**Background**

Town cleaning departments sweep squares, park roads and narrow streets at night, and can't find enough drivers. They need a compact battery street sweeper that drives its round by itself. It also needs a one-seat cab, so that a person can drive it to the site or take over.

**Goals**

- Sweep a path at least 1.9 m wide and take up sand, leaves and small litter without raising dust.
- Pass between bollards 1.0 m tall that stand 1.8 m apart.
- Carry 500 kg and at least 650 litres of sweepings. Empty them onto the ground or into a pit with nobody shovelling.
- Work 6 hours of an ordinary round on one charge. Recharge within 12 hours from a 230 V, 16 A socket.
- If water is used against dust, carry enough for 90 minutes at full flow.
- Travel at 18 km/h or more, and pull away fully laden on a 15% ramp.
- Turn within a radius of 3.5 m at the outer front tyre.
- Watch the road ahead, both kerbs, the front corners and the rear.

**Constraints**

- In travel: at most 4.3 m long, 2.2 m wide over the mirrors and 2.4 m high.
- Empty mass at most 1,800 kg.
- At least 80 mm of ground clearance everywhere in travel.
- 72 V nominal supply for the main drives, which the depots' electricians are equipped for.
- Steering and brakes must work from the seat with the current off. Emergency stops at the seat and near each corner.
- If a suction fan is used, no hand may reach it through its outlet (ISO 13857).
- Outdoor use in rain, wet grit and road salt.
- 150 machines a year.

# The design

### What the round asks of the machine

Laden mass sets the drive: 1,610 kg empty (an estimate), 500 kg of sweepings, about 165 kg of water and a 100 kg driver make 2,375 kg, or 23.3 kN. A 15% ramp takes 3.5 kN, and rolling about 0.5 kN.

Energy sets the batteries. An ordinary round draws about 5.1 kW: fan 2.4, brushes 1.7, driving and 12 V loads 1.0. Six hours need 31 kWh.

The bollards set the front. The sweeping gear must be wider than 1.9 m at work, yet pass a 1.8 m gap.

### Layout: litter goes up the middle

Two disc brushes on swinging arms feed a suction nozzle. A 150 mm duct runs between the frame rails and rises into a hopper behind the cab. The fan sits on the hopper roof.

| Choice | Taken | Alternative | Why it loses |
|---|---|---|---|
| Brushes | two discs on swinging arms | one roller across the front | a 1.9 m roller can't pass 1.8 m |
| Fan | after the hopper | in the duct | litter would meet blades running at 100 m/s |
| Emptying | tip the hopper 51° | fixed floor at 45° | over 1,267 mm it climbs 1,267 mm; the hopper is 640 high |
| Steering | front wheels | centre joint | 29° of bend would do, but duct, hoses and cables would flex there |
| Batteries | one pack each side, between the axles | both behind the rear axle | adds over 100 kg to each rear tyre, which has about 22 kg to spare |

### Brushes that fold and give way

Each brush is 810 mm across. The arm swings 11° out and 34° in. At work that gives 2.16 m down to 1.61 m over the tips, and 1.63 m raised. At the widest, 545 mm stays open between the brushes, so the nozzle is 650 mm wide.

Two equal links, 320 mm between pins, keep the head level over 235 mm of lift. About 46 mm of that follows bristle wear.

- **Spin:** an 80 cm³ hydraulic motor drives each hub directly. In series on 12 L/min they turn at 150 rpm. With 5.5 MPa across each, theory gives 70 N·m; I count on 60.
- **Swing:** the relief valves open at 4 MPa. Over the cylinder's 92 to 124 mm lever that's 220 to 400 N·m, depending on angle and direction. At 0.48 m reach, a brush that hits a post yields at 460 to 830 N.
- **Lift:** 230 N·m over 0.32 m gives 720 N, against roughly 300 N of head.

The nozzle trails on four 200 mm links, so a blow lifts it. Its cylinder gives 850 N for about 25 kg.

### Air and water

The fan motor gives 11.5 N·m at 4,560 rpm, or 5.5 kW. I expect 0.65 m³/s, which is 39 m/s in the duct's 146 mm bore. A jet in the duct and one at each brush wet the dust.

The outlet grille has 28 mm square openings about 300 mm from the impeller. A curved vane turns the exhaust upward, since it leaves at face height.

### Tipping 500 kg

Hopper, door and fan weigh about 285 kg. With the load, 785 kg acts 0.58 m ahead of the hinge: 4.5 kN·m. Two 40 mm rams at 10 MPa push 25 kN on a 0.244 m lever: 6.1 kN·m. Each 20 mm ram pin carries 12.6 kN in double shear, 20 MPa.

Two fixed hooks hold the door shut. Tipping frees its pins, so no separate lock can be forgotten.

### Driving, steering and stopping

One 7.5 kW motor on a 20:1 transaxle gives 700 N·m peak at each rear wheel. On a 0.28 m radius that is 5.0 kN, against 4.0 kN needed. Continuous torque is 190 N·m a wheel, good for about 4%.

The rear springs stand 350 mm from the centreline, the front ones 190. At about 340 N/mm each, roll stiffness is 2 × 340 × (0.35² + 0.19²) = 108 kN·m/rad.

Steering has 510 N·m from one cylinder at 12 MPa. The hand wheel's 32 cm³ unit pumps the same oil with the current off; full pressure then takes about 370 N at the rim. The brake pedal works two hydraulic circuits, one to each axle.

### Pieces for 150 machines a year

This volume pays for laser programs, welding jigs and simple forming moulds, but not for press or injection tools.

| Family | Material | Process and what it asks |
|---|---|---|
| Rails 60 × 80 × 5, posts, cab frame | S235; main cross and hinge tubes S355 | sawn tube, welded; square or mitred ends |
| Brackets, ears, carrier | S235, S355 | laser-cut plate; pivots reamed in line after welding |
| Stub axles; hubs and pins | 42CrMo4; C45 | turned |
| Hopper, duct, fan | stainless 304; fan lid and door lugs S235 | sheet cut, folded or rolled; tube sawn; for wet, salty grit |
| Roof, cowl, fan hood | ASA | vacuum-formed, with 4 to 10° of draft |
| Covers, sensor pod | aluminium 5052 | laser-cut, cut edges rounded to 0.5 mm, folded, powder-coated; a sharp edge thins the coat and can cut a hand |
| Water tank | HDPE | rotationally moulded, cushioned sides |
| Lip, skirts, flap | natural rubber | cut from sheet |

Bought: batteries, transaxle, wheels, springs, cylinders, hydraulic pack, motors, glass, seat, steering column and sensors.

### Hoses, assembly and service

Oil runs along one side of the duct, water and most signals along the other, through bushed holes. Hopper lines hang in a slack loop by the hinge and rise through two 50 mm pipes. The corner radars' leads are tied to the hose hoop, 28 mm above the carrier plate, whose edge would chafe them lower down.

The chassis is welded and painted first. Axles, batteries, deck units and nozzle follow, then hopper and cab. The brush carrier bolts on with four M12 bolts, so a damaged front comes off whole. A prop holds the hopper at 41° for service.

### Check against the brief

| Target | Verdict |
|---|---|
| Path 1.9 m | met, 2.16 m |
| Pick-up without dust | to be tested |
| Bollards 1.8 m apart | met, 1.63 m |
| 500 kg | tipping met, 6.1 against 4.5 kN·m at the start; rear tyres to be tested, since a load to one side uses up their margin of about 22 kg |
| 650 litres | to be tested; there are about 840 litres of room, and about 668 below the inlet pipe's mouth; hopper and pipe 80 mm lower would save about 10 kg, but lose 1.17 × 1.26 × 0.08 m, or 118 L, and hold only about 550; the 668 L count only if the sweepings lie level up to the mouth, which a trial filling must show |
| Self-emptying | 51° reached; release of wet sweepings to be tested |
| 6 hours | to be tested; the estimated ordinary round gives 31 / 5.1 = 6.1 h, with hardly any margin; if the cells keep back or lose just 2% of their charge, it's missed, so larger packs or a lower draw have to be worked out |
| Recharge in 12 h | met, 31 kWh / 3.3 kW = 9.4 h |
| Water for 90 min | to be tested; on the level about 138 L lie between overflow and outlet, and 138 L / 1.5 L/min = 92 min; less when the nose points uphill: a 2% slope costs 0.37 m × 0.02 × 0.5 m² = 3.7 L and misses, so an outlet in the tank's floor has to be worked out; an overflow pipe 10 mm shorter would cost 5 L and miss by a minute: 133 / 1.5 = 89 min; still to be timed on the level and uphill |
| 18 km/h | met, 20: 7.5 kW / (2 × 190 N·m) × 0.28 m = 5.5 m/s |
| 15% ramp | met, for seconds at a time |
| Radius 3.5 m | met, 3.0 to 3.2 m; at full lock the two front wheels don't aim at quite the same centre |
| 4.3 × 2.2 × 2.4 m | met, 3.86 × 1.94 × 2.17 m |
| 1,800 kg | to be tested; estimate 1,610 |
| Clearance 80 mm | met standing, 95 mm under the raised castors; missed for a moment when the front springs reach their stops after 20 mm, since the nose dips further than the axle: 70 mm stay under the castors and 61 under the centre flap; the nozzle must rise 19 mm more, but it reaches only 23 mm below the road, so a cylinder hung higher would leave 4 mm for hollows; a longer stroke, and the room for it under the valve shelf, have to be worked out |
| 72 V | met; two 73.6 V packs |
| Control without current | provided; hand effort to be tested |
| Emergency stops | one at the seat, four on the sides; the front pair stand about 1.3 m behind the front of the folded brushes, so the buyer must be asked whether that is near enough, or they must move forward |
| Fan outlet | met by the grille: ISO 13857 asks for 120 mm behind square openings of 20 to 30 mm, and there are about 300 |
| All-round watch | cameras, kerb lidars, corner radars and rear ultrasonics fitted; to be tested |
| Rain, grit and salt | to be tested, above all the outer wheel bearing's sealing |
| 150 a year | the processes are chosen for it, but that rate isn't shown; welding and assembly hours for about three machines a week have to be worked out |

Trade-offs I accept, save where a change is named:

- Fan and brushes at full rating cut the shift to about 3 hours.
- Laden rear tyres carry about 728 of their 750 kg. Nothing weighs the load, so their protection is missed: a hopper full of wet sand would overload them. The machine must weigh its load and stop sweeping before either tyre passes 750 kg. How to measure each side closely enough for a margin of 22 kg has to be worked out.
- Steering at a standstill on dry asphalt is to be tested; the tyre's middle stands 110 mm outside its kingpin.
- Litter taller than 30 mm must push the nozzle's rubber lip aside.
- Fully folded at work, the bristle tips mesh by about 13 mm.
- The brush masts have 0.4 mm of end play, which weld scatter can use up; some will need fitting, until a wider gap with shims is drawn.

The model below still lacks the nozzle's longer stroke, the weighing of the load, an outlet in the tank's floor and a reserve of charge, and I won't release it without them.

design.py (build123d, millimetres) builds the pieces and their assembly, and ends with product, the parts list, where each made piece names the folder of its shop programs. Part 1 of 7:

FILE: design.py
"""Driverless electric street sweeper: one-seat cab, two disc brushes, suction nozzle and tipping hopper."""

import functools
import itertools
import math

from build123d import *

# The nose points to -y

UP, DOWN, LEFT, RIGHT, FORE, AFT = (0, 0, 1), (0, 0, -1), (1, 0, 0), (-1, 0, 0), (0, -1, 0), (0, 1, 0)
S235, S355, C45 = "mild steel S235", "structural steel S355", "steel C45"
CHROMOLY, WEAR_STEEL = "alloy steel 42CrMo4", "wear steel 450 HB"
STAINLESS, ALUMINIUM, ASA, EPDM = "stainless steel 304", "aluminium 5052-H32", "ASA", "rubber EPDM"
CLEAR = {3: 3.4, 5: 5.5, 6: 6.6, 8: 9, 10: 11, 12: 13.5, 16: 17.5, 20: 21}  # clearance holes
RIVET_D, RIVET_L = 9, 12  # the hole and set length of an M6 rivet nut, wherever a screw goes into thin sheet or tube

# Pivots: a fork of two lugs, a headed pin and a clip
LUG_T, FORK, LUG_H, PLAY = 8, 50, 30, 0.2
PIN_D, BIG_PIN_D, PIN_FIT, PIN_WASHER_T = 16, 20, 0.08, 3  # the fit leaves room for the zinc, and for a bush that closes as it is pressed
LUG_X, FORK_GRIP, LAP_GRIP = (FORK + LUG_T) / 2, FORK + 2 * LUG_T, 2 * LUG_T + PIN_WASHER_T + PLAY
WIDE_FORK = FORK + 2 * PIN_WASHER_T  # the hopper's: shims locate its left hinge, and the other eyes float
WIDE_X, WIDE_GRIP = (WIDE_FORK + LUG_T) / 2, WIDE_FORK + 2 * LUG_T
BOSS_W, BOSS_L, BUSH_D, BUSH_PRESS, BUSH_FLANGE, EAR_T = 50, 120, 25, 0.04, 3, 12
EAR_GAP = BOSS_L + 2 * (BUSH_FLANGE + PLAY)
EAR_Z, KING_GRIP, NIPPLE_Z = (EAR_GAP + EAR_T) / 2, EAR_GAP + 2 * EAR_T, 25
CYLINDER = dict(bore=32, outside=42, rod=16, closed=285, stroke=120, pin=PIN_D, fork=FORK)
LIFTER = dict(CYLINDER, closed=300, stroke=130)
RAM = dict(bore=40, outside=48, rod=25, closed=535, stroke=330, pin=BIG_PIN_D, fork=WIDE_FORK)

# Chassis
RAIL_X, RAIL_W, RAIL_H, RAIL_WALL, RAIL_Z, RAIL_FRONT, RAIL_END = 190, 60, 80, 5, 370, -20, 2700
RAIL_TOP, RAIL_OUT, RAIL_IN = RAIL_Z + RAIL_H, RAIL_X + RAIL_W / 2, RAIL_X - RAIL_W / 2
FACE_T, CARRIER_BOLTS = 10, [(x, z) for x in (-125, 125) for z in (365, 455)]
NOSE_WAY, SADDLE_WAY, WAY_Z, WAY_D = 64, 118, 410, 44  # where hoses and cables pass
SADDLE_Y, TIE_Y = (800, 1200), (1685, 2570)
FLANGE_R, PACK_TERMINALS = 95, [(0, y, 392) for y in (200, 260, 320)]
TUBE, TUBE_WALL, BODY_HALF = 60, 3, 587
CROSS_Y, CROSS_Z, TOP_Z, DECK_T = (1380, 1750, 2570), 560, 915, 3
DECK_Z, POST_X = CROSS_Z + TUBE, BODY_HALF - TUBE / 2
DECK_TOP, BAY_L, BRACE_Z = DECK_Z + DECK_T, CROSS_Y[2] - CROSS_Y[0] - TUBE, (665, 870)
DUCT_D, DUCT_WALL, DUCT_Z, DUCT_Y, RISER_Y, KNEE = 150, 2, 425, 460, 1500, 100
SEAL_FREE, SEAL_T = 14, 10  # the foam ring as cut, and under the hopper
TRAY_Y, TRAY_L, TRAY_Z, TRAY_T = 1335, 730, 170, 4
PACK_X, PACK_BOLTS = 403, [(x, y) for x in (-120, 120) for y in (-300, 300)]
MOUNT_X, MOUNT_H, MOUNT_PAD_T, MOUNT_BEARER, MOUNT_END, MOUNT_SOCKET = 260, 40, 12, (80, 295, 8), 45, 18
MOUNT_STACK = MOUNT_PAD_T + MOUNT_H + MOUNT_BEARER[2]
COVER_T, COVER_Z, COVER_STEP, TAIL_Y, TAIL_TOP = 2, (660, 870), 15, 2640, TOP_Z - 6
COVER_SCREWS = [(CROSS_Y[0], z) for z in COVER_Z] + [(CROSS_Y[2] - COVER_STEP, z) for z in COVER_Z]
SIDE_RAIL_HOLES, TRAY_HOLES, TRAY_LIP_Z = (-200, 200), (-300, 300), 146
TAIL_LAMP, TAIL_SONAR = (440, 800), [(-450, 540), (-150, 850), (150, 850), (450, 540)]
SIDE_STOP, SKIRT_STOP = (2490, 780), (315, 615)  # a stop button at each corner, clear of the hopper's sweep
TAIL_FILL, TAIL_CHARGE, DISCONNECT_AT, ACCESS_D = (-260, 700), (-385, 700), (1550, 773), 100
WAY_HOLE, EARTH_AT = WAY_D + 6, (-120, 1765)

# Axles and wheels
FRONT_AXLE, WHEELBASE, TRACK, WHEEL_R, TYRE_W, RIM_R = 600, 1465, 1000, 280, 165, 165
REAR_AXLE, WHEEL_FACE, WHEEL_DISC, WHEEL_PCD = FRONT_AXLE + WHEELBASE, 27, 4, 100
AXLE_W, KING_X, WEB_X, WEB_T, WEB_HALF, HORN_L = 50, 390, 38, 20, 35, 45
STUB_D, STUB_COLLAR, STUB_BEVEL, STUB_FILLET = 40, 48, 10, 1
SPRING_HALF, SPRING_EYE_Z, HANGER_T, U_BOLT = 300, 325, 6, (32, 30.5)
LEAF_W, LEAF_T, LEAVES, CENTRE_PIN = 50, 8, (SPRING_HALF, 250, 200, 150), 12  # about 340 N/mm: a rear spring bears 450 MPa laden and 820 at its bump stop
SPRING_X, SPRING_RAIL_L, OUTRIGGER_Y = (RAIL_X, 350), 700, 200  # the rear springs stand close to the wheels: 107 kNm/rad of roll, 8 degrees a g laden
SPRING_PACK, AXLE_Y = len(LEAVES) * LEAF_T, (FRONT_AXLE, REAR_AXLE)
SHACKLE_Z, SHACKLE_GAP, SHACKLE_TUBE, SHACKLE_HOLE = 420, 66, 33.7, 34
DAMPER_X, DAMPER_Z, BUMP_H = 265, (335, 575), (45, 40)  # the front axle meets its stops after 20, the rear one after 25
CLAMP_Z, PAD_T = WHEEL_R - AXLE_W / 2 - SPRING_PACK, 10
TRACK_ARM, STEER_ARM, STEER_BASE_X, TRACK_ROD_D, ROD_END_L, BALL_W = (-33, 125), (-8, -92), 44, 20, 32, 16
STEER_LOCK, LOCK_STOP_Z = (-31, 38.5), -46  # of the outer and the inner wheel, which meet their stops together
BEARING_D, BEARING_OD, BEARING_W, BEARING_AT = 25, 52, 16.25, (-36, 4.75)  # 30205 outside; both places are from the wheel's middle
INNER_D, INNER_OD, INNER_W = 30, 55, 17  # 32006 inside
HUB_ENDS, HUB_FLANGE, DRUM_D, DRUM_T = (-44, 40), 12, 180, 6
HUB_FACE, BOLT_SEAT, WHEEL_PITCH = WHEEL_FACE - DRUM_T, WHEEL_FACE + 2 * WHEEL_DISC, 1.5  # wheel bolts M12 x 1.5 on 60 degree seats
BRAKE_T, BRAKE_PORT, BRAKE_BOLTS = 4, 70, [(x, y) for x in (-22, 22) for y in (-45, 45)]

# Brush carrier and arms
BACK_Y = RAIL_FRONT - 2 * FACE_T
POST_AT, ARM_ANGLE, BOSS_Z = (250, -120), 52, 475
LINK_U, LINK_L, LINK_Z, LINK_W, SLEEVE_D, SLEEVE_BORE, LINK_FLANGE = 55, 320, (435, 515), 40, 28, 20, 2.5
HEAD_U, SLEEVE_L = LINK_U + LINK_L, FORK - 2 * (LINK_FLANGE + PLAY)
LIFT_TOP, LIFT_FOOT = (85, 750), (HEAD_U - 10, 570)
SWING_TIP, SWING_BASE, SWING_Z = (-68, -105), (75, -480), 450  # under the cowl
FACE_U, ROLL_Z, ROLL_R, ROLL_RANGE, FACE_TOP = HEAD_U + 30, 475, 50, 8, 530
FOLD_T, CRADLE_HALF, PITCH_AT, PITCH_R, PITCH, PITCH_MOST = 6, 66, (530, 465), 45, 4, 15
YOKE_U, YOKE_L, YOKE_H, YOKE_HALF = FACE_U + LUG_T, 153, 88, CRADLE_HALF + FOLD_T
MOTOR_Z, DISC_Z, DISC_T, DISC_D = -65, -144, 4, 470  # from the pitch axis; fully pitched and raised, the plate passes under the lower link
MOTOR_PILOT, MOTOR_BOLTS, MOTOR_SHAFT = 82.5, 106.4, 25  # SAE A two-bolt flange
BRUSH_D, BRUSH_BACK, BRISTLE_H, BRUSH_BOLT_R, BRUSH_HUB = 810, 22, 128, 42, (-78, -134)
STAY_AT, STAY_ANGLE, REEL_AT, FAIRLEAD = (555, 445), 37, (-420, SWING_Z), (10, -512, SWING_Z)
JET_AT, JET_DIP = (622, 452), 38  # the spray clears the plate, and lands 100 beyond the bristles
STALK_AT, STALK_BOLTS, STALK_H, STALK_T = (422, 80), [(-10, 30), (10, 48)], 112, 5
LIDAR_AT, VALVE_AT, STRAINER_AT = (44, 32), (54, 48), (-3, 86)
SHELF_Z, SHELF_T, BOOM_X, BOOM_Z, HOOP_X, HOOP_Z, BACK_TOP = 590, 6, LUG_X, 385, 370, 780, 570
COWL_AT, COWL_SLOPE, COWL_DEPTH, COWL_WALL, COWL_FLAT, COWL_CROWN = (-580, 520), 25, 80, 3, 102, 13
COWL_EDGE = [(70, -8, 22), (130, 36, 60), (268, 62, 22), (226, 270, 900), (196, 488, 75)]  # one half, up the slope
COWL_SCREW, COWL_STUDS, WASHER_T = (0, 440), [(-55, 260), (55, 260)], 1.6
CHIN_EDGE, REFLECTOR, REFLECTOR_AT = [(150, -22, 80), (262, 30, 20), (262, 76, 6), (130, 44, 20)], (50, 22), (195, 26)

# Nozzle
NOZZLE_Z, NOZZLE_T, NOZZLE_H, LIP_ANGLE, LIP_T, LIP_BOLTS = 160, 3, 85, 65, 6, (-270, -135, 0, 135, 270)
NOZZLE_PLAN = [(322, -100), (322, -20), (140, 195)]
NOZZLE_END, ROAD_Z, SKID_T = 230, 35, 6  # at work the road lies at this height of the nozzle, and the lip leaves a mouth 30 high
CASTOR_AT, CASTOR_D, CASTOR_TRAIL, SKIRT, SKIRT_BOLTS, SKIRT_Z = (290, 185), 100, 35, (276, 72), (-100, 0, 100), 95
NOZZLE_TOP, SPIGOT_Y, SPIGOT_L, HOSE_R, HOSE_WALL, HOSE_LAP = NOZZLE_Z + NOZZLE_T, 70, 135, 260, 4, 40
DRAG_Y, DRAG_L, DRAG_Z = 5, 200, (265, 325)  # the links trail, so that a blow lifts the nozzle
HOIST_TOP, HOIST_Y, SKID_BOLTS = (-85, 539), -68, [(-95, SKIRT_Z), (-45, SKIRT_Z)]
BUMPER = [(255, -45, NOZZLE_TOP), (255, -45, 222), (0, -165, 200), (-255, -45, 222), (-255, -45, NOZZLE_TOP)]
BUMPER_BAR, HOOP_BAR = (24, 16), (24, 12)  # bend radius, rod
FLAP_AT, FLAP_STRIP, FLAP_T, FLAP_BOLTS = (-365, 265), (350, 40, 4), 8, [(y, 0) for y in (-150, -50, 50, 150)]  # the flap comes down to the road with the nozzle
FLAP_HANGER_T, FLAP_SPLAY, FLAP_FOOT = 4, 50, (160, 260)

# Cab
CAB_HALF, CAB_FOOT, LEAN, CAB_TOP, CAB_END = 595, (12, 460), 4, 1957, 1330
PILLAR_W, CAB_TUBE, CAB_WALL, B_PILLAR_Y = 80, 50, 3, 800
CAB_IN, FLOOR_T, FLOOR_Z, STEP_Y, SEAT_DECK = CAB_HALF - PILLAR_W, 3, RAIL_TOP + MOUNT_STACK, 340, 690
SILL_TOP, WAIST_Z, ARCH_R, SKIN_T = SEAT_DECK + FLOOR_T, 1105, 360, 1.5
SCREEN_W, SCREEN_FOOT, SCREEN_H, SCREEN_T, BORDER, BED_T, BAR_S = 1130, 60, 1438, 6, 50, 3, 582
PANE_T, TAPE_T, DOOR_T, DOOR_LAP, DOOR_GAP, DOOR_SEAL_T = 5, 2, 3, 12, 3, 4
DOOR_X, HINGE_AT, HINGE_Z, HANDLE_AT = CAB_HALF + DOOR_GAP, (614, B_PILLAR_Y + 24), (900, 1700), (CAB_TUBE + 55, 505)
HINGE_FOOT_T, HINGE_SCREWS = 6, [(0, -55), (0, 55)]
LATCH_PIVOT, LATCH_PULL, LATCH_RAMP, LATCH_STUDS = (-22, 14), 15, 30, [(0, -32), (0, 32)]
STRIKER_T, STRIKER_U, STRIKER_BOLTS, BARB_LEAD = 4, 20, [(0, -30), (0, 30)], (3, 1)  # the barb's lead draws the door onto its seal
WIPER_X, WIPER_S, WIPER_L, WIPER_PARK, WIPER_BOLTS = 30, 525, 660, 44, [(-85, -5), (85, -5)]
WIPER_BOSS, WIPER_HOLE = 20, 24  # each spindle's boss, and its hole in the glass
WIPER_BLADE = 550  # at mid-stroke its tip stays 38 under the edge of the glass
ROOF_SIZE, ROOF_Y, ROOF_H, ROOF_WALL, ROOF_RIM = (1086, 1150), 720, 120, 3.1, (1190, 1226)
ROOF_RIB, ROOF_RIBS, SHOULDER = (110, 880), [(x, 90) for x in (-420, -240, 240, 420)], (40, 60, 2, 1180)
CAB_VENT_Z = range(940, 1040, 20)
BLOWER_Y, BLOWER_VENTS, BLOWER_STUDS = 620, [(x, -90) for x in (-105, -35, 35, 105)], [(x, y) for x in (-125, 125) for y in (-150, 150)]
LAMP_X, SPOT_X, LAMP_S, BEACON_Y = 465, 330, 57, 1150
POD_W, POD_Y, POD_H, POD_T, CAMERA_X, FLOOD_X, POD_EYE, ANTENNA_LEAD = 275, 20, 102, 2, (-94, 14), 92, 50, 12
VISOR_BOLTS, VISOR_PAD_T, ANTENNA_Y = [(x, y) for x in (-100, 100) for y in (195, 240)], 1, -5
MIRROR_AT, MIRROR_W, MIRROR_TOP, MIRROR_TURN, MIRROR_TUBE, SOCKET_L = (728, 108, 1596), 226, 215, 20, 20, 110
MIRROR_AIM = 25  # of the head on its arm, toward the driver
MIRROR_BAR, DOOR_BAR, DOOR_OPEN = (45, MIRROR_TUBE, 2), (60, 25, 2), 100  # bend radius, tube, wall
RADAR_S, RADAR_BOLTS, CONSOLE_BOLTS = 262, [(16, -16), (16, 16)], (-115, 115)
SEAT_Y, SEAT_BEARER, SEAT_BOLTS = 770, 190, [(x, y) for x in (-150, 150) for y in (-150, 150)]
COLUMN_Y, COLUMN_LEAN, COLUMN_L, CAB_WAY, PEDAL_AT = 190, 17, 640, (300, 880), (170, 160)
COLUMN_PLATE_W, COLUMN_PLATE_T = 160, 8
STEER_WAY, BRAKE_WAY, STEERING_UNIT, BOOSTER = (0, 600), (246, 570), (68, 100, 135), (130, 68, 110)  # the ways through the floor's step

# Hopper and fan
TIP_AT, RAM_X, RAM_BASE, RAM_TIP = (CROSS_Y[2], TOP_Z + TUBE + BOSS_W / 2), 430, (CROSS_Y[1], DECK_TOP + 45), (2180, 1005)
HOPPER_HALF, HOPPER_Y, HOPPER_L, HOPPER_Z, HOPPER_H, HOPPER_T, HOPPER_R = 585, 1360, 1267, 1050, 640, 2.5, 50
HOPPER_TOP, HOPPER_END, PLATE_T, BEARER, GATE_SEAL_T = HOPPER_Z + HOPPER_H, HOPPER_Y + HOPPER_L, 3, 40, 6
GATE_Y, GATE_HINGE, GATE_X, GATE_BASE_Y = HOPPER_END + PLATE_T + GATE_SEAL_T, (2600, HOPPER_TOP + LUG_H), 300, 2255
GATE_TIP, SWITCH_X, SWITCH_GAP, PROP_SWITCH_Y = (2652, HOPPER_TOP + 103), 300, 10, 15  # the laden hopper sinks less than 1 on its pads
CHUTE_L, CHUTE_H, CHUTE_HALF = 85, 35, HOPPER_HALF + 13  # its steel ends 48 inside the bumper
APRON_Y, APRON_L, APRON_T, APRON_STRIP, APRON_BOLTS = CHUTE_L - 20, 155, 10, (1140, 30), [(x, 0) for x in range(-450, 451, 180)]  # tipped, its edge lies 140 behind the tail
HOOK_X, HOOK_T, LOCK_D, LOCK_L = CHUTE_HALF + 5, 10, 30, 140
HOOK_PLATE_T, HOOK_SET, HOOK_BOLTS = 12, 3, [(-12, -2), (-10, -64), (52, -64)]  # from the hopper's hinge
HOOK_FOOT = [(-34, -87, 6), (75, -87, 6), (75, -30, 12)]
PROP_AT, PROP_L, PROP_W, PROP_UP, PROP_SEAT_Y = (1900, TOP_Z + TUBE + LUG_H), 460, 40, 130, 2031  # it holds the hopper at 41 degrees, square to its floor
PROP_T, PROP_FORK, PROP_SEAT_W = 15, 16, HOPPER_HALF - PLATE_T - RAM_X - WIDE_GRIP / 2
PROP_GRIP = PROP_FORK + 2 * LUG_T
PLENUM_Y, PLENUM_W, PLENUM_H, PLENUM_T = (1605, 2560), 880, 110, 1.5
MESH, MESH_Y, MESH_T, MESH_SCREWS = (840, 600), 2240, 3, [(x, y) for x in (-405, 405) for y in (-270, 0, 270)]
BOW_L, BOW_Y, RIB_Y = 1060, (2062, GATE_BASE_Y, GATE_HINGE[0]), (1780, 2080, 2350)  # they bear the vacuum, the load and the door's lugs
GATE_BEAM, GATE_BEAM_Z, PACKING_T, HATCH_GASKET_T = (40, 60, 4, 1120), (HOPPER_Z + 50, HOPPER_TOP - 50), 9, 2.5
LOCK_AT = (GATE_Y + PLATE_T + GATE_BEAM[0] + LOCK_D / 2, GATE_BEAM_Z[0])
HATCH_AT, HATCH, HATCH_SCREWS = (2000, 1330), (420, 300), [(y, z) for y in (-185, 185) for z in (-125, 125)]
FAN_Y, FAN_D, FAN_EYE, BLADES, BLADE_H, SCROLL_H, FAN_GAP, LID_T = 1720, 420, 204, 7, 44, 90, 22, 8
INLET_D, INLET_WALL = FAN_EYE - 4, 2  # reaches into the impeller's eye, so that little air goes round
BLADE, BLADE_T, BLADE_R, TAB_W, TAB_AT = [(140, -148), (150, -70), (108, 0)], 3, 120, 14, 22  # two tabs on each edge of a blade stand in slots of disc and ring
SCROLL = [(100, 300), (100, 232, 8), (-245, 232, 225), (-245, -275, 240), (310, -275, 270), (310, 300)]
PILLAR_D, FAN_PILLARS = 16, [(-10, 240), (-253, -15), (20, -283), (318, 0), (318, 280), (92, 280)]
PIPE_D, PIPE_WALL, PIPE_AT = 50, 2, (498, 2440)  # cables and hoses rise through the hopper in two pipes
FAN_SHAFT, FAN_PILOT, FAN_PCD, FAN_HUB = 24, 110, 165, (40, 82)
SILENCER_X, SILENCER_W, SILENCER_H, SILENCER_L = (SCROLL[0][0] + SCROLL[-1][0]) / 2, SCROLL[-1][0] - SCROLL[0][0] + 24, SCROLL_H + 12, 200  # it ends outside the hood: 31 m/s, 0.6 kPa
GRILLE_EYE, GRILLE_EYES = 28, (7, 3)  # square openings to ISO 13857
VANE_FOOT, VANE_L, VANE_ANGLE, VANE_R = 110, 170, 60, 120
HOOD_Y, HOOD_SIZE, HOOD_H, HOOD_WALL, HOOD_DRAFT, HOOD_RIM = 1790, (1000, 810), 340, 3, 10, (1050, 856)
HOOD_SCREWS = [(x, y) for x in (-513, 513) for y in (-320, 0, 320)]
TANK, TANK_Y, TANK_R, TANK_WALL, STRAP_Y, STRAP_X, FILLER = (690, 740, 360), 2160, 40, 5, (1960, 2360), 372, (240, 0)
FILLER_D, TANK_OUTLET, OUTLET_AT, CLEAT, CLEAT_X = 50, 20, (-110, 55), (80, 55, 4), 240
TANK_CUSHIONS, BARB_L, OVERFLOW_AT, OVERFLOW_D, OVERFLOW_HOLE = (4, 3), 20, (270, 300), 32, 40
DUCT_JET_Z, JET_SOCKET = 960, (16, 12)

# Valve board and its box
BOARD, BOARD_T, BOARD_HOLES = (150, 90), 1.6, [(x, y) for x in (-70, 70) for y in (-40, 40)]
BOARD_BASE, BOARD_SCREWS, BOARD_LID, BOARD_LID_H = (216, 164), [(x, y) for x in (-98, 98) for y in (-45, 45)], (172, 146), 50
BOARD_LID_WALL, BOARD_STAND, BOARD_PLUGS, PLUG_Y, PLUG_Z = 2.2, 8, (-48, -16, 16, 48), 45, 14
PEG_Y, PEG_HALVES = 40.4, (3.85, 2.35, 2.35, 8.35)  # Micro-Fit 3.0 sockets of 10, 8, 8 and 16 pins; each one's bulkhead socket has as many
LID_GASKET_T, LID_Z, BULKHEAD_H = 2, 3.6, 40  # the lid squeezes its gasket by a fifth
LID_GRIP, BULKHEAD_Z = LID_Z + BOARD_LID_WALL + WASHER_T, LID_Z + BOARD_LID_H - BOARD_LID_WALL

# Boxed units, each by the length, width and height of its case and the columns and rows of its sockets
INVERTER, POWER_BOX, CHARGER, OIL_PACK = (200, 70, 190, 3, 1), (220, 140, 200, 5, 3), (220, 80, 150, 1, 1), (380, 130, 12, 0, 0)
MANIFOLD, WATER_PUMP, DESK, PEDAL = (220, 100, 70, 8, 2), (120, 70, 80, 0, 0), (300, 130, 300, 0, 0), (110, 60, 30, 0, 0)
SMALL_BATTERY, CONVERTER, COMPUTER = (200, 130, 180, 6, 2), (150, 110, 60, 2, 1), (220, 140, 80, 4, 2)
OIL_TANK, OIL_COOLER, TIP_SENSOR = (OIL_PACK[0], 250, 235), (260, 45, 160, 0, 0), (50, 40, 25, 0, 0)  # 18 L of oil go round in 77 s
SOCKET_D, GLAND_D, SOCKET_H, DECK_WAY, DECK_WAY_D = 23, 38, 14, (50, 1628), 76


def sin(degrees):
    return math.sin(math.radians(degrees))


def cos(degrees):
    return math.cos(math.radians(degrees))


def tan(degrees):
    return math.tan(math.radians(degrees))


def at(x=0, y=0, z=0, up=UP, along=None):
    """A place with its own z toward up. Where that is level, its own y is upright."""
    level = Vector(UP).cross(Vector(up))
    return Location(Plane((x, y, z), x_dir=along or (level if level.length > 1e-6 else LEFT), z_dir=up))


def spot(place, x=0, y=0, z=0):
    return (place * Pos(x, y, z)).position


def ring_of(radius, count, start=45):
    return [(radius * cos(start + k * 360 / count), radius * sin(start + k * 360 / count)) for k in range(count)]


def pillar_back(z):
    """y of the A-pillar's rear face at a height."""
    return CAB_FOOT[0] + CAB_TUBE / cos(LEAN) + (z - CAB_FOOT[1]) * tan(LEAN)


# Frames of the sub-assemblies
SCREEN = Pos(0, *CAB_FOOT) * Rot(-LEAN, 0, 0)  # z runs up the A-pillars
GLAZING = SCREEN * at(up=FORE)
SCREEN_TOP = (CAB_TOP - CAB_FOOT[1]) / cos(LEAN)
ROOF = Pos(0, ROOF_Y, CAB_TOP + BED_T)
FASCIA = Pos(0, -ROOF_SIZE[1] / 2, 0) * Rot(-LEAN, 0, 0) * at(up=FORE)
ARM = Pos(*POST_AT, 0) * Rot(0, 0, ARM_ANGLE - 90)  # x runs out along the left arm
HEAD = ARM * Pos(PITCH_AT[0], 0, PITCH_AT[1]) * Rot(0, PITCH, 0)
STALK = Pos(spot(ARM, *STALK_AT, FACE_TOP + FOLD_T))
COWL = Pos(0, *COWL_AT) * Rot(90 - COWL_SLOPE, 0, 0)  # y runs up the slope, z out of the face
LIP = Pos(0, NOZZLE_PLAN[0][1], NOZZLE_TOP) * Rot(LIP_ANGLE, 0, 0)
KNUCKLE = Pos(KING_X, FRONT_AXLE, WHEEL_R)
FAN = Pos(0, FAN_Y, HOPPER_TOP)
COLUMN = Pos(0, COLUMN_Y, FLOOR_Z + FLOOR_T + COLUMN_PLATE_T)
FRONT_MOUNT, REAR_MOUNT = (MOUNT_X, pillar_back(FLOOR_Z) + MOUNT_END), (RAIL_X, CAB_END - CAB_TUBE - MOUNT_END)
MIRROR = Pos(*MIRROR_AT) * Rot(0, 0, -MIRROR_TURN)
HANDLE = SCREEN * at(DOOR_X + DOOR_T, *HANDLE_AT, LEFT)
UNITS = {  # name: case, places
    "Inverter": (INVERTER, [at(x, 1535, DECK_TOP, along=AFT) for x in (-150, -235, -320)]),
    "Power box": (POWER_BOX, [at(-445, 1550, DECK_TOP, along=AFT)]),
    "Charger": (CHARGER, [Pos(-240, 1705, DECK_TOP)]),
    "Oil cooler": (OIL_COOLER, [at(502, REAR_AXLE, DECK_TOP, along=AFT)]),
    "Rear valves": (MANIFOLD, [Pos(255, 1665, DECK_TOP)]),
    "Water pump": (WATER_PUMP, [Pos(0, 1715, DECK_TOP)]),
    "Oil pack": (OIL_PACK, [Pos(310, 1475, DECK_TOP)]),
    "Tip sensor": (TIP_SENSOR, [at(PIPE_AT[0], 2330, HOPPER_TOP, along=AFT)]),
    "Front valves": (MANIFOLD, [Pos(0, -235, SHELF_Z + SHELF_T)]),
    "Small battery": (SMALL_BATTERY, [Pos(-400, 1120, SILL_TOP)]),
    "Converter": (CONVERTER, [Pos(-160, 1120, SILL_TOP)]),
    "Computer": (COMPUTER, [Pos(130, 1120, SILL_TOP)]),
    "Desk": (DESK, [at(-390, 680, SILL_TOP, along=AFT)]),
    "Pedal": (PEDAL, [at(-PEDAL_AT[0], PEDAL_AT[1], FLOOR_Z + FLOOR_T, along=AFT)]),
    "Brake pedal": (PEDAL, [at(*PEDAL_AT, FLOOR_Z + FLOOR_T, along=AFT)]),
}
ON_DECK, IN_CAB = list(UNITS)[:6], list(UNITS)[9:]
BOARD_PLACES = [Pos(0, -392, SHELF_Z + SHELF_T), Pos(390, 1120, SILL_TOP)]
COLUMN_BOLTS, FOOT_T = ring_of(64, 4), 4


def feet(case):
    """Screw holes of a boxed unit: two on a narrow case, four on a wide one."""
    return [(x * (case[0] / 2 + 10), y) for x in (-1, 1) for y in ((0,) if case[1] < 120 else (15 - case[1] / 2, case[1] / 2 - 15))]


def sockets(case):
    l, _, h, columns, rows = case
    return [((i - (columns - 1) / 2) * (l - 12) / columns, (j - (rows - 1) / 2) * 44, h + SOCKET_H) for i in range(columns) for j in range(rows)]


def foot_places(*names):
    return [place * Pos(*p) for name in names for place in UNITS[name][1] for p in feet(UNITS[name][0])]


def plan(places):
    return [(p.position.X, p.position.Y) for p in places]


# Sketches and features that many pieces use


def trace(corners, closed=True):
    """Lines and arcs through corners (point, radius)."""
    stops = []
    for k, (here, radius) in enumerate(corners):
        if not radius or not closed and k in (0, len(corners) - 1):
            stops.append((here, None, here))
            continue
        back, on = (corners[k - 1][0] - here).normalized(), (corners[(k + 1) % len(corners)][0] - here).normalized()
        half = back.get_angle(on) / 2
        stops.append((here + back * radius / tan(half), here + (back + on).normalized() * (radius / sin(half) - radius), here + on * radius / tan(half)))
    edges = []
    for k, (start, middle, end) in enumerate(stops):
        if middle is not None:
            edges.append(Edge.make_three_point_arc(start, middle, end))
        if (closed or k < len(stops) - 1) and (stops[(k + 1) % len(stops)][0] - end).length > 1e-6:
            edges.append(Edge.make_line(end, stops[(k + 1) % len(stops)][0]))
    return Wire(edges)


def outline(corners, plane=Plane.XY, radius=0):
    """A sketch through corners (x, y) or (x, y, radius)."""
    turn = sum(a[0] * b[1] - a[1] * b[0] for a, b in zip(corners, corners[1:] + corners[:1]))
    return plane * Face(trace([(Vector(*c[:2]), c[2] if len(c) > 2 else radius) for c in corners[:: 1 if turn > 0 else -1]]))


def oblong(x0, x1, y0, y1, radius=0, plane=Plane.XY):
    return outline([(x0, y0), (x1, y0), (x1, y1), (x0, y1)], plane, radius)


def centred(size, radius=0, plane=Plane.XY):
    return oblong(-size[0] / 2, size[0] / 2, -size[1] / 2, size[1] / 2, radius, plane)


def wrapped(circles, plane=Plane.XY):
    """A sketch drawn anticlockwise round circles (x, y, r): r is 0 at a sharp corner and negative in a hollow."""
    runs, edges = [], []
    for (x0, y0, r0), (x1, y1, r1) in zip(circles, circles[1:] + circles[:1]):
        way = math.degrees(math.atan2(y1 - y0, x1 - x0) + math.asin((r0 - r1) / math.hypot(x1 - x0, y1 - y0)))
        runs.append((Vector(x0 + r0 * sin(way), y0 - r0 * cos(way)), Vector(x1 + r1 * sin(way), y1 - r1 * cos(way))))
    for (start, end), (after, _) in zip(runs, runs[1:] + runs[:1]):
        edges.append(Edge.make_line(start, end))
        if (after - end).length > 1e-6:
            edges.append(Edge.make_tangent_arc(end, end - start, after))
    return plane * Face(Wire(edges))


def inset(corners, by, closed=True):
    """Corners moved to the left of their run, which is inward on an anticlockwise outline."""
    moved = []
    for k, c in enumerate(corners):
        a, b = Vector(*c[:2]) - Vector(*corners[k - 1][:2]), Vector(*corners[(k + 1) % len(corners)][:2]) - Vector(*c[:2])
        if not closed:
            a, b = (b, b) if k == 0 else (a, a) if k == len(corners) - 1 else (a, b)
        a, b = a.normalized(), b.normalized()
        p = Vector(*c[:2]) + Vector(UP).cross(a + b) * (by / (1 + a.dot(b)))
        moved.append((p.X, p.Y, *(max(r - math.copysign(1, a.cross(b).Z) * by, 0) for r in c[2:])))
    return moved


def folded(path, t, radius, plane=Plane.XY):
    """The section of a folded sheet that lies left of the path; radius, or a corner's own, is the inside one."""
    face = [path[0][:2]]
    for a, b, c in zip(path, path[1:], path[2:]):
        left_turn = (b[0] - a[0]) * (c[1] - b[1]) > (b[1] - a[1]) * (c[0] - b[0])
        face.append((*b[:2], (b[2] if len(b) > 2 else radius) + t * left_turn))
    face.append(path[-1][:2])
    return outline(face + inset(face, t, closed=False)[::-1], plane)


def plate(sketch, t, mode=Mode.ADD):
    extrude(sketch, t / 2, both=True, mode=mode)


def cut_out(*sketches, depth=4000):
    extrude(list(sketches), depth / 2, both=True, mode=Mode.SUBTRACT)


def holes(d, spots, plane=Plane.XY, depth=4000):
    with Locations([Location(plane) * Pos(*s) for s in spots]):
        Cylinder(d / 2, depth, mode=Mode.SUBTRACT)


def block(x0, x1, y0, y1, z0, z1, radius=0, mode=Mode.ADD):
    extrude(oblong(x0, x1, y0, y1, radius, Plane.XY.offset(z0)), z1 - z0, mode=mode)


def rod(d, start, end, mode=Mode.ADD):
    run = Vector(end) - Vector(start)
    add(Solid.make_cylinder(d / 2, run.length, Plane(start, z_dir=run)), mode=mode)


def pillow(size, radius, place):
    """A box with all edges rounded."""
    box = Solid.make_box(*size).translate(Vector(size) * -0.5)
    return place * box.fillet(radius, box.edges())


def turned(profile, mode=Mode.ADD):
    revolve(outline(profile, Plane.XZ), Axis.Z, mode=mode)


def hexagon(flats, z0, z1, mode=Mode.ADD):
    extrude(outline(ring_of(flats / 2 / cos(30), 6, 0), Plane.XY.offset(z0)), z1 - z0, mode=mode)


def slot(a, b, width, plane=Plane.XY):
    return wrapped([(*a, width / 2), (*b, width / 2)], plane)


def arc_slot(centre, radius, start, end, width, plane=Plane.XY):
    def on(angle, r, ahead=0):
        return Vector(centre[0] + r * cos(angle) - ahead * sin(angle), centre[1] + r * sin(angle) + ahead * cos(angle))

    w, middle = width / 2, (start + end) / 2
    arcs = [(on(start, radius + w), on(middle, radius + w), on(end, radius + w)), (on(end, radius + w), on(end, radius, w), on(end, radius - w)),
            (on(end, radius - w), on(middle, radius - w), on(start, radius - w)), (on(start, radius - w), on(start, radius, -w), on(start, radius + w))]
    return plane * Face(Wire([Edge.make_three_point_arc(*a) for a in arcs]))


def mitre(length, start, end):
    """Saws a section that runs along z; the cuts lean by these angles across y."""
    plate(outline([(-200, -200 * tan(start)), (200, 200 * tan(start)), (200, length + 200 * tan(end)), (-200, length - 200 * tan(end))], Plane.YZ), 400, Mode.INTERSECT)


def box_tube(w, h, wall, length, start=0, end=0):
    extrude(centred((w, h), 1.5 * wall, Plane.XY.offset(-50)), length + 100)
    cut_out(centred((w - 2 * wall, h - 2 * wall), wall / 2), depth=6000)
    mitre(length, start, end)


def duct_tube(length, start=0, end=0):
    turned([(DUCT_D / 2 - DUCT_WALL, -100), (DUCT_D / 2, -100), (DUCT_D / 2, length + 100), (DUCT_D / 2 - DUCT_WALL, length + 100)])
    mitre(length, start, end)


def bent(points, radius, d, wall=0):
    """Rod or tube bent through points."""
    path = trace([(Vector(p), radius) for p in points], closed=False)
    start = Plane(points[0], z_dir=Vector(points[1]) - Vector(points[0]))
    sweep(Face(Wire.make_circle(d / 2, start), [Wire.make_circle(d / 2 - wall, start)] if wall else []), path)


def tub(size, height, draft, corner, edge, wall=0):
    """The outside of a formed cover, or with wall the room in it."""
    side, low = wall / cos(draft), -1 if wall else 0
    rims = [centred([s - 2 * (side + z * tan(draft)) for s in size], corner - side - z * tan(draft), Plane.XY.offset(z)).outer_wire() for z in (low, height - wall)]
    body = Solid.make_loft(rims, ruled=True)
    return body.fillet(edge - wall, body.faces().sort_by(Axis.Z)[-1].edges())


def formed(shape, rim, wall, blend):
    body = (tub(*shape) + Solid.extrude(centred(rim), (0, 0, wall))).solid()
    add(body.fillet(blend, body.faces().filter_by(Axis.Z).sort_by(Axis.Z)[1].inner_wires()[0].edges()))
    add(tub(*shape, wall), mode=Mode.SUBTRACT)


def border(corners, width, t):
    plate(outline(corners), t)
    cut_out(outline(inset([(*c[:2], max(c[2], width + 6)) for c in corners], width)))


def case(size, fins=0, socket=SOCKET_D):
    """The case of a boxed unit on its two feet, with its sockets and cooling ribs."""
    l, w, h = size[:3]
    extrude(centred((l + 40, w), 6), FOOT_T)
    holes(CLEAR[6], feet(size))
    extrude(centred(size, 8), h)
    for x, y, z in sockets(size):
        rod(socket, (x, y, h), (x, y, z))
    if fins:
        with Locations((0, 0, h)), GridLocations((l - 20) / fins, w, fins, 2):
            Box((l - 20) / fins / 2, 14, 2 * (h - 10), mode=Mode.SUBTRACT)


# Standard parts

HEXAGONS = {6: (10, 4, 5.2, 7), 8: (13, 5.3, 6.8, 9.2), 10: (16, 6.4, 8.4, 11.4), 12: (18, 7.5, 10.8, 14.4), 16: (24, 10, 14.8, 19.6), 20: (30, 12.5, 18, 24)}
ROUND_HEADS = {"ISO7380": {6: (10.5, 3.3, 4), 8: (14, 4.4, 5)}, "ISO7045": {3: (5.6, 2.4, 1.6)}, "ISO4762": {6: (10, 6, 5), 8: (13, 8, 6), 12: (18, 12, 10)}}
WASHERS = {6: (6.4, 12, 1.6), 10: (10.5, 20, 2), 12: (13, 24, 2.5), 16: (17, 30, 3), 20: (21, 37, 3)}


@functools.cache
def make_standard(name):
    kind, size = name.split()
    d, length = ([float(v) for v in size.lstrip("M").split("x")] + [0])[:2]
    with BuildPart() as p:
        if kind == "ISO4017":
            hexagon(HEXAGONS[d][0], 0, HEXAGONS[d][1])
        elif kind in ROUND_HEADS:
            head, high, key = ROUND_HEADS[kind][d]
            turned([(0, 0), (head / 2, 0), (head / 2, high, 0.5 if kind == "ISO4762" else 0.8 * high), (0, high)])
            hexagon(key, high / 2, high, Mode.SUBTRACT)
        elif kind in ("ISO7040", "ISO4035"):
            flats, _, thread, high = HEXAGONS[d]
            hexagon(flats, 0, thread if kind == "ISO7040" else d / 2)
            if kind == "ISO7040":
                rod(0.9 * flats, (0, 0, thread), (0, 0, high))
            holes(d, [(0, 0)])
        elif kind == "ISO7089":
            rod(WASHERS[d][1], (0, 0, 0), (0, 0, WASHERS[d][2]))
            holes(WASHERS[d][0], [(0, 0)])
        elif kind == "DIN6799":
            rod(23, (0, 0, 0), (0, 0, 1.3))
            holes(d, [(0, 0)])
            cut_out(oblong(0, 12, -5.2, 5.2))
        elif kind == "STANDOFF":
            turned([(d / 2, 0), (2.1, 0), (2.1, length), (d / 2, length)])
        if kind in ("ISO4017", "ISO4026", *ROUND_HEADS):
            rod(d, (0, 0, 0), (0, 0, -length))
    return p.part


def make_rivet_nut():
    with BuildPart() as p:
        r = RIVET_D / 2 + 0.03
        turned([(3.3, 0), (r, 0), (r, -RIVET_L), (3, -RIVET_L), (3, -4), (3.3, -4)])  # without its thin head and the bulge behind the sheet
    return p.part


# Pivots and cylinders


def pin_profile(d, grip):
    """A headed pin, the head on z = 0, with the groove of a DIN 6799 clip 12. A big pin steps down to it, and takes a washer."""
    r, end, shoulder = (d - PIN_FIT) / 2, (PIN_D - PIN_FIT) / 2, -grip - 2 * PLAY
    z = shoulder - PIN_WASHER_T * (d > PIN_D)
    step = [(end, shoulder + PLAY), (r - 0.5, shoulder + PLAY), (r, shoulder + PLAY + 0.5)] * (d > PIN_D)
    return [(0, z - 6), (end - 1, z - 6), (end, z - 5), (end, z - 1.35), (6, z - 1.35), (6, z), (end, z), *step, (r, 0), (d / 2 + 3, 0), (d / 2 + 3, 3.5), (d / 2 + 2.5, 4), (0, 4)]


def make_fork_pin():
    with BuildPart() as p:
        turned(pin_profile(PIN_D, FORK_GRIP))
    return p.part


def make_lap_pin():
    with BuildPart() as p:
        turned(pin_profile(PIN_D, LAP_GRIP))
    return p.part


def make_prop_pin():
    with BuildPart() as p:
        turned(pin_profile(PIN_D, PROP_GRIP))
    return p.part


def make_hopper_pin():
    with BuildPart() as p:
        turned(pin_profile(BIG_PIN_D, WIDE_GRIP))
    return p.part


def make_kingpin():
    with BuildPart() as p:
        turned(pin_profile(BIG_PIN_D, KING_GRIP))
    return p.part


def flanged_bush(bore, outside, flange, length=20):
    a, b = bore / 2, outside / 2
    turned([(a, -length), (b - 0.5, -length), (b, 1 - length), (b, 0), (b + 3.5, 0), (b + 3.5, flange), (a + 0.5, flange), (a, flange - 0.5)])


def make_pivot_bush():
    with BuildPart() as p:
        flanged_bush(BIG_PIN_D, BUSH_D + BUSH_PRESS, BUSH_FLANGE)
    return p.part


def make_link_bush():
    with BuildPart() as p:
        flanged_bush(PIN_D, SLEEVE_BORE + BUSH_PRESS, LINK_FLANGE)
    return p.part


def make_lap_bush():
    with BuildPart() as p:
        flanged_bush(PIN_D, SLEEVE_BORE + BUSH_PRESS, PIN_WASHER_T, LUG_T)
    return p.part


def boss(length, nipple_z):
    """Grease goes in between its two bushes, and drives the grit out past their flanges."""
    Box(BOSS_W, BOSS_W, length)
    holes(BUSH_D, [(0, 0)])
    rod(6, (0, 0, nipple_z), (-BOSS_W, 0, nipple_z), Mode.SUBTRACT)


def make_pivot_boss():
    with BuildPart() as p:
        boss(BOSS_L, NIPPLE_Z)
    return p.part


def make_hinge_boss():
    with BuildPart() as p:
        boss(FORK - 2 * (BUSH_FLANGE + PLAY), 0)
    return p.part


def make_grease_nipple():
    with BuildPart() as p:
        turned([(0, -5.5), (3, -5.5), (3, 3), (2.2, 5), (3.25, 7.5), (2, 10), (0, 10)])
        hexagon(7, 0, 3)
    return p.part


def make_lug():
    with BuildPart() as p:
        plate(wrapped([(-30, -LUG_H, 0), (30, -LUG_H, 0), (0, 0, 18)]), LUG_T)
        holes(PIN_D, [(0, 0)])
    return p.part


def eye(kind, fork=FORK):
    rod(kind["pin"] + 16, (0, PLAY - fork / 2, 0), (0, fork / 2 - PLAY, 0))
    holes(kind["pin"], [(0, 0)], Plane.XZ)


def ports(kind):
    """The middles of a barrel's two banjo fittings."""
    return [(kind["outside"] / 2 + 8, 0, z) for z in (45, kind["closed"] - 55)]


def barrel(kind):
    """The base eye is the origin, with its pin along y; the ports face +x."""
    end = kind["closed"] - 27
    rod(kind["outside"], (0, 0, 12), (0, 0, end))
    eye(kind, kind["fork"])
    for x, _, z in ports(kind):
        rod(20, (0, 0, z), (x + 10, 0, z))
    rod(kind["bore"], (0, 0, end - 40 - kind["stroke"]), (0, 0, end - 20), Mode.SUBTRACT)
    rod(kind["rod"] + 0.1, (0, 0, end - 21), (0, 0, end), Mode.SUBTRACT)


def piston_rod(kind):
    neck = -47 - kind["stroke"]
    rod(kind["rod"], (0, 0, neck), (0, 0, 0))
    rod(kind["bore"] - 0.1, (0, 0, neck - 20), (0, 0, neck))
    eye(kind)


def make_cylinder_barrel():
    with BuildPart() as p:
        barrel(CYLINDER)
    return p.part


def make_cylinder_rod():
    with BuildPart() as p:
        piston_rod(CYLINDER)
    return p.part


def make_lift_barrel():
    with BuildPart() as p:
        barrel(LIFTER)
    return p.part


def make_lift_rod():
    with BuildPart() as p:
        piston_rod(LIFTER)
    return p.part


def make_ram_barrel():
    with BuildPart() as p:
        barrel(RAM)
    return p.part


def make_ram_rod():
    with BuildPart() as p:
        piston_rod(RAM)
    return p.part


# Chassis


def sprung_rail(length, axle):
    """A rail with the holes for a spring's shackle and bump stop; the axle lies so far from its front end."""
    box_tube(RAIL_W, RAIL_H, RAIL_WALL, length)
    holes(SHACKLE_HOLE, [(SHACKLE_Z - RAIL_Z - RAIL_H / 2, axle + SPRING_HALF)], Plane.YZ)
    holes(8, [(0, axle)], Plane.XZ.offset(RAIL_H / 2), 3 * RAIL_WALL)


def make_rail():
    with BuildPart() as p:
        sprung_rail(RAIL_END - RAIL_FRONT, FRONT_AXLE - RAIL_FRONT)
    return p.part


def make_spring_rail():
    with BuildPart() as p:
        sprung_rail(SPRING_RAIL_L, SPRING_RAIL_L / 2)
    return p.part


def make_outrigger():
    with BuildPart() as p:
        box_tube(RAIL_W, RAIL_H, RAIL_WALL, SPRING_X[1] - RAIL_W / 2 - RAIL_OUT)
    return p.part


def make_rear_bumper():
    with BuildPart() as p:
        box_tube(RAIL_W, RAIL_H, RAIL_WALL, 2 * BODY_HALF)
    return p.part


def box_plug(w, h, wall):
    extrude(centred((w, h), 1.5 * wall), 4)
    extrude(centred((w - 2 * wall + RUBBER_PRESS, h - 2 * wall + RUBBER_PRESS), wall / 2 + PLAY), -12)


def make_bumper_plug():
    with BuildPart() as p:
        box_plug(RAIL_W, RAIL_H, RAIL_WALL)
    return p.part


def make_rail_tie():
    with BuildPart() as p:
        box_tube(RAIL_W, RAIL_H, RAIL_WALL, 2 * RAIL_IN)
    return p.part


def make_front_plate():
    with BuildPart() as p:
        plate(oblong(-240, 240, 340, 480, 12), FACE_T)
        holes(CLEAR[12], CARRIER_BOLTS)
        holes(WAY_HOLE, [(-NOSE_WAY, WAY_Z), (NOSE_WAY, WAY_Z)])
    return p.part


def make_saddle():
    with BuildPart() as p:
        plate(outline([(-RAIL_IN, 0), (-RAIL_IN, -60), (-90, -115, 20), (90, -115, 20), (RAIL_IN, -60), (RAIL_IN, 0)]), LUG_T)
        holes(DUCT_D, [(0, 0)])
        holes(WAY_HOLE, [(-SADDLE_WAY, WAY_Z - DUCT_Z - 20), (SADDLE_WAY, WAY_Z - DUCT_Z - 20)])
    return p.part

def make_spring_hanger():
    with BuildPart() as p:
        top = RAIL_Z + 60 - SPRING_EYE_Z
        plate(wrapped([(-10, 0, 20), (10, 0, 20), (42, top, 0), (-42, top, 0)]), HANGER_T)
        holes(12.3, [(0, 0)])
    return p.part


def make_shackle():
    with BuildPart() as p:
        ends = [(0, 0), (0, SHACKLE_Z - SPRING_EYE_Z)]
        plate(slot(*ends, 36), HANGER_T)
        holes(12.3, ends)
    return p.part


def make_shackle_sleeve():
    with BuildPart() as p:
        Cylinder(SHACKLE_TUBE / 2, RAIL_W + 2)
        holes(BUSH_D, [(0, 0)])
    return p.part


def make_shackle_bush():
    with BuildPart() as p:
        r, z, tube = (BUSH_D + BUSH_PRESS) / 2, RAIL_W / 2, SHACKLE_GAP / 2
        turned([(6.1, -tube), (9, -tube), (9, -z), (r - 0.5, -z), (r, 1 - z), (r, z - 1), (r - 0.5, z), (9, z), (9, tube), (6.1, tube)])
    return p.part


def make_damper_tower():
    with BuildPart() as p:
        foot = RAIL_Z + 20
        plate(wrapped([(RAIL_OUT, foot, 0), (RAIL_OUT + 20, foot, 0), (DAMPER_X, DAMPER_Z[1], 20), (RAIL_IN + 15, RAIL_TOP, 0), (RAIL_OUT, RAIL_TOP, 0)]), HANGER_T)
        holes(12.3, [(DAMPER_X, DAMPER_Z[1])])
    return p.part


def bump_stop(high):
    turned([(0, -12), (4, -12), (4, 0), (25, 0), (19, high, 8), (0, high)])


def make_front_bump_stop():
    with BuildPart() as p:
        bump_stop(BUMP_H[0])
    return p.part


def make_rear_bump_stop():
    with BuildPart() as p:
        bump_stop(BUMP_H[1])
    return p.part


def make_nozzle_hanger():
    with BuildPart() as p:
        plate(wrapped([(0, DRAG_Z[0], 20), (60, RAIL_Z + 60, 0), (-20, RAIL_Z + 60, 0)]), LUG_T)
        holes(PIN_D, [(0, z) for z in DRAG_Z])
    return p.part


def make_mount_pad():
    with BuildPart() as p:
        plate(oblong(-95, 40, -38, 38, 8), MOUNT_PAD_T)
        holes(10, [(0, 0)])
    return p.part


def make_mount_post():
    with BuildPart() as p:
        box_tube(TUBE, TUBE, TUBE_WALL, SEAT_DECK - MOUNT_STACK - RAIL_TOP)
    return p.part


def make_deck_post():
    with BuildPart() as p:
        box_tube(TUBE, TUBE, TUBE_WALL, CROSS_Z - RAIL_TOP)
    return p.part


def make_cross_tube():
    with BuildPart() as p:
        box_tube(TUBE, TUBE, TUBE_WALL, 2 * BODY_HALF)
    return p.part


def make_hinge_tube():
    with BuildPart() as p:
        box_tube(TUBE, TUBE, TUBE_WALL, 2 * (HOOK_X - HOOK_PLATE_T))
    return p.part


def make_hook_plate():
    """It shuts the end of the hinge tube; its slant clears the tipped chute."""
    with BuildPart() as p:
        plate(outline([*HOOK_FOOT, (35, 20, 12), (HOOK_FOOT[0][0], 20, 6)]), HOOK_PLATE_T)
        holes(12, HOOK_BOLTS)
    return p.part


def make_door_hook():
    """The origin is the hopper's hinge. As the hopper comes down, the door's pin runs up the ramp, which squeezes the packing, and on under the beak, which locks it.
    The ramp takes a door that is 1.7 degrees ajar. A pin that meets the tip bears the 6 kN of weight and lowering pressure at half its yield."""
    with BuildPart() as p:
        pin = Vector(LOCK_AT) - Vector(TIP_AT)
        beak, shut, setting = pin.length + LOCK_D / 2 + PLAY, pin.get_angle(Vector(LEFT)), pin.normalized() * HOOK_SET

        def polar(out, back, radius=0):
            return ((beak + out) * cos(shut - back), (beak + out) * sin(shut - back), radius)

        plate(outline([*HOOK_FOOT, (50, 55, 40), polar(-42, -10, 10), polar(1.3, -8, 8), polar(0.4, 4, 30), polar(23, 23, 3), polar(42, 6, 40), polar(48, -14, 50), (HOOK_FOOT[0][0], 120, 60)]), HOOK_T)
        cut_out(*[slot((y - setting.X, z - setting.Y), (y + setting.X, z + setting.Y), CLEAR[12]) for y, z in HOOK_BOLTS])
    return p.part


def make_hopper_prop():
    """It lies on its foot, and stands past upright on its heel."""
    with BuildPart() as p:
        r, heel = PROP_W / 2, 38
        angle = 180 + math.degrees(math.asin(LUG_H / heel)) - PROP_UP
        plate(wrapped([(0, 0, r), (PROP_L - 60, 10 - LUG_H, 10), (PROP_L, 0, r), (heel * cos(angle), heel * sin(angle), 0)]), PROP_T)
        holes(PIN_D, [(0, 0)])
    return p.part


def make_rest_tube():
    with BuildPart() as p:
        box_tube(TUBE, TUBE, TUBE_WALL, 2 * BODY_HALF)
        holes(RIVET_D, [(x, BODY_HALF + s) for x, s in ((0, -RAM_X), (0, RAM_X), (0, SWITCH_X), (PROP_SWITCH_Y, POST_X))], Plane.XZ.offset(-TUBE / 2), 10)
    return p.part


def make_front_post():
    with BuildPart() as p:
        box_tube(TUBE, TUBE, TUBE_WALL, TOP_Z - DECK_Z)
        holes(RIVET_D, [(0, z - DECK_Z) for z in COVER_Z], Plane.YZ.offset(TUBE / 2), 10)
    return p.part


def make_rear_post():
    with BuildPart() as p:
        box_tube(TUBE, TUBE, TUBE_WALL, TOP_Z - DECK_Z)
        holes(RIVET_D, [(y, z - DECK_Z) for y in (-COVER_STEP, COVER_STEP) for z in COVER_Z], Plane.YZ.offset(TUBE / 2), 10)
    return p.part


def make_side_rail():
    with BuildPart() as p:
        box_tube(TUBE, TUBE, TUBE_WALL, BAY_L)
        holes(RIVET_D, [(0, BAY_L / 2 + s) for s in SIDE_RAIL_HOLES], Plane.YZ.offset(TUBE / 2), 10)
    return p.part


BRACE_ANGLE = math.degrees(math.atan2(BRACE_Z[1] - BRACE_Z[0], BAY_L))


def make_brace():
    with BuildPart() as p:
        box_tube(40, 40, TUBE_WALL, BAY_L / cos(BRACE_ANGLE), BRACE_ANGLE, BRACE_ANGLE)
    return p.part


def make_deck():
    with BuildPart() as p:
        front, end, x = CROSS_Y[0] - TUBE / 2, CROSS_Y[2] + TUBE / 2, BODY_HALF - TUBE - 1
        half = [(x, front), (x, front + TUBE + 1), (BODY_HALF, front + TUBE + 1), (BODY_HALF, end - TUBE - 1), (x, end - TUBE - 1), (x, end)]
        plate(outline(half + [(-x, y) for x, y in half[::-1]]), DECK_T)
        holes(DUCT_D + 1, [(0, RISER_Y)])
        holes(7, [EARTH_AT])
        holes(OVERFLOW_HOLE + 20, [(OVERFLOW_AT[0], TANK_Y + OVERFLOW_AT[1])])
        holes(DECK_WAY_D + 8, [DECK_WAY, (-DECK_WAY[0], DECK_WAY[1])])
        holes(RIVET_D, plan(foot_places("Oil pack", *ON_DECK)) + [(x, y) for x in (-STRAP_X, STRAP_X) for y in STRAP_Y])
    return p.part


def make_ram_lug():
    with BuildPart() as p:
        foot = DECK_TOP - RAM_BASE[1]
        plate(wrapped([(-40, foot, 0), (40, foot, 0), (0, 0, 24)]), LUG_T)
        holes(BIG_PIN_D, [(0, 0)])
    return p.part


def make_battery_tray():
    with BuildPart() as p:
        out, foot = BODY_HALF - PACK_X, -TRAY_T
        plate(folded([(RAIL_OUT - PACK_X, RAIL_TOP - 12 - TRAY_Z), (RAIL_OUT - PACK_X, foot), (out - TRAY_T, foot), (out - TRAY_T, -38)], TRAY_T, TRAY_T, Plane.XZ), TRAY_L)
        holes(CLEAR[10], PACK_BOLTS)
        holes(RIVET_D, [(y, TRAY_LIP_Z - TRAY_Z) for y in TRAY_HOLES], Plane.YZ.offset(out), 10)
    return p.part


def make_tray_gusset():
    with BuildPart() as p:
        plate(outline([(6, 0), (340, 0), (340, 25), (25, 260), (0, 260), (0, 6)]), TRAY_T)
    return p.part


def make_duct():
    with BuildPart() as p:
        duct_tube(RISER_Y - KNEE - DUCT_Y, 0, -22.5)
    return p.part


def make_duct_knee():
    with BuildPart() as p:
        duct_tube(KNEE / cos(45), 22.5, -22.5)
    return p.part


def make_duct_riser():
    with BuildPart() as p:
        duct_tube(HOPPER_Z - SEAL_T - PLATE_T - DUCT_Z - KNEE, 22.5, 0)
        holes(JET_SOCKET[0], [(0, DUCT_JET_Z - DUCT_Z - KNEE)], Plane.XZ.offset(DUCT_D / 2), 20)
    return p.part


def make_duct_flange():
    with BuildPart() as p:
        Cylinder(FLANGE_R, PLATE_T)
        holes(DUCT_D - 2 * DUCT_WALL, [(0, 0)])
    return p.part


def make_duct_seal():
    with BuildPart() as p:
        rod(2 * FLANGE_R, (0, 0, 0), (0, 0, SEAL_FREE))
        holes(DUCT_D, [(0, 0)])
    return p.part
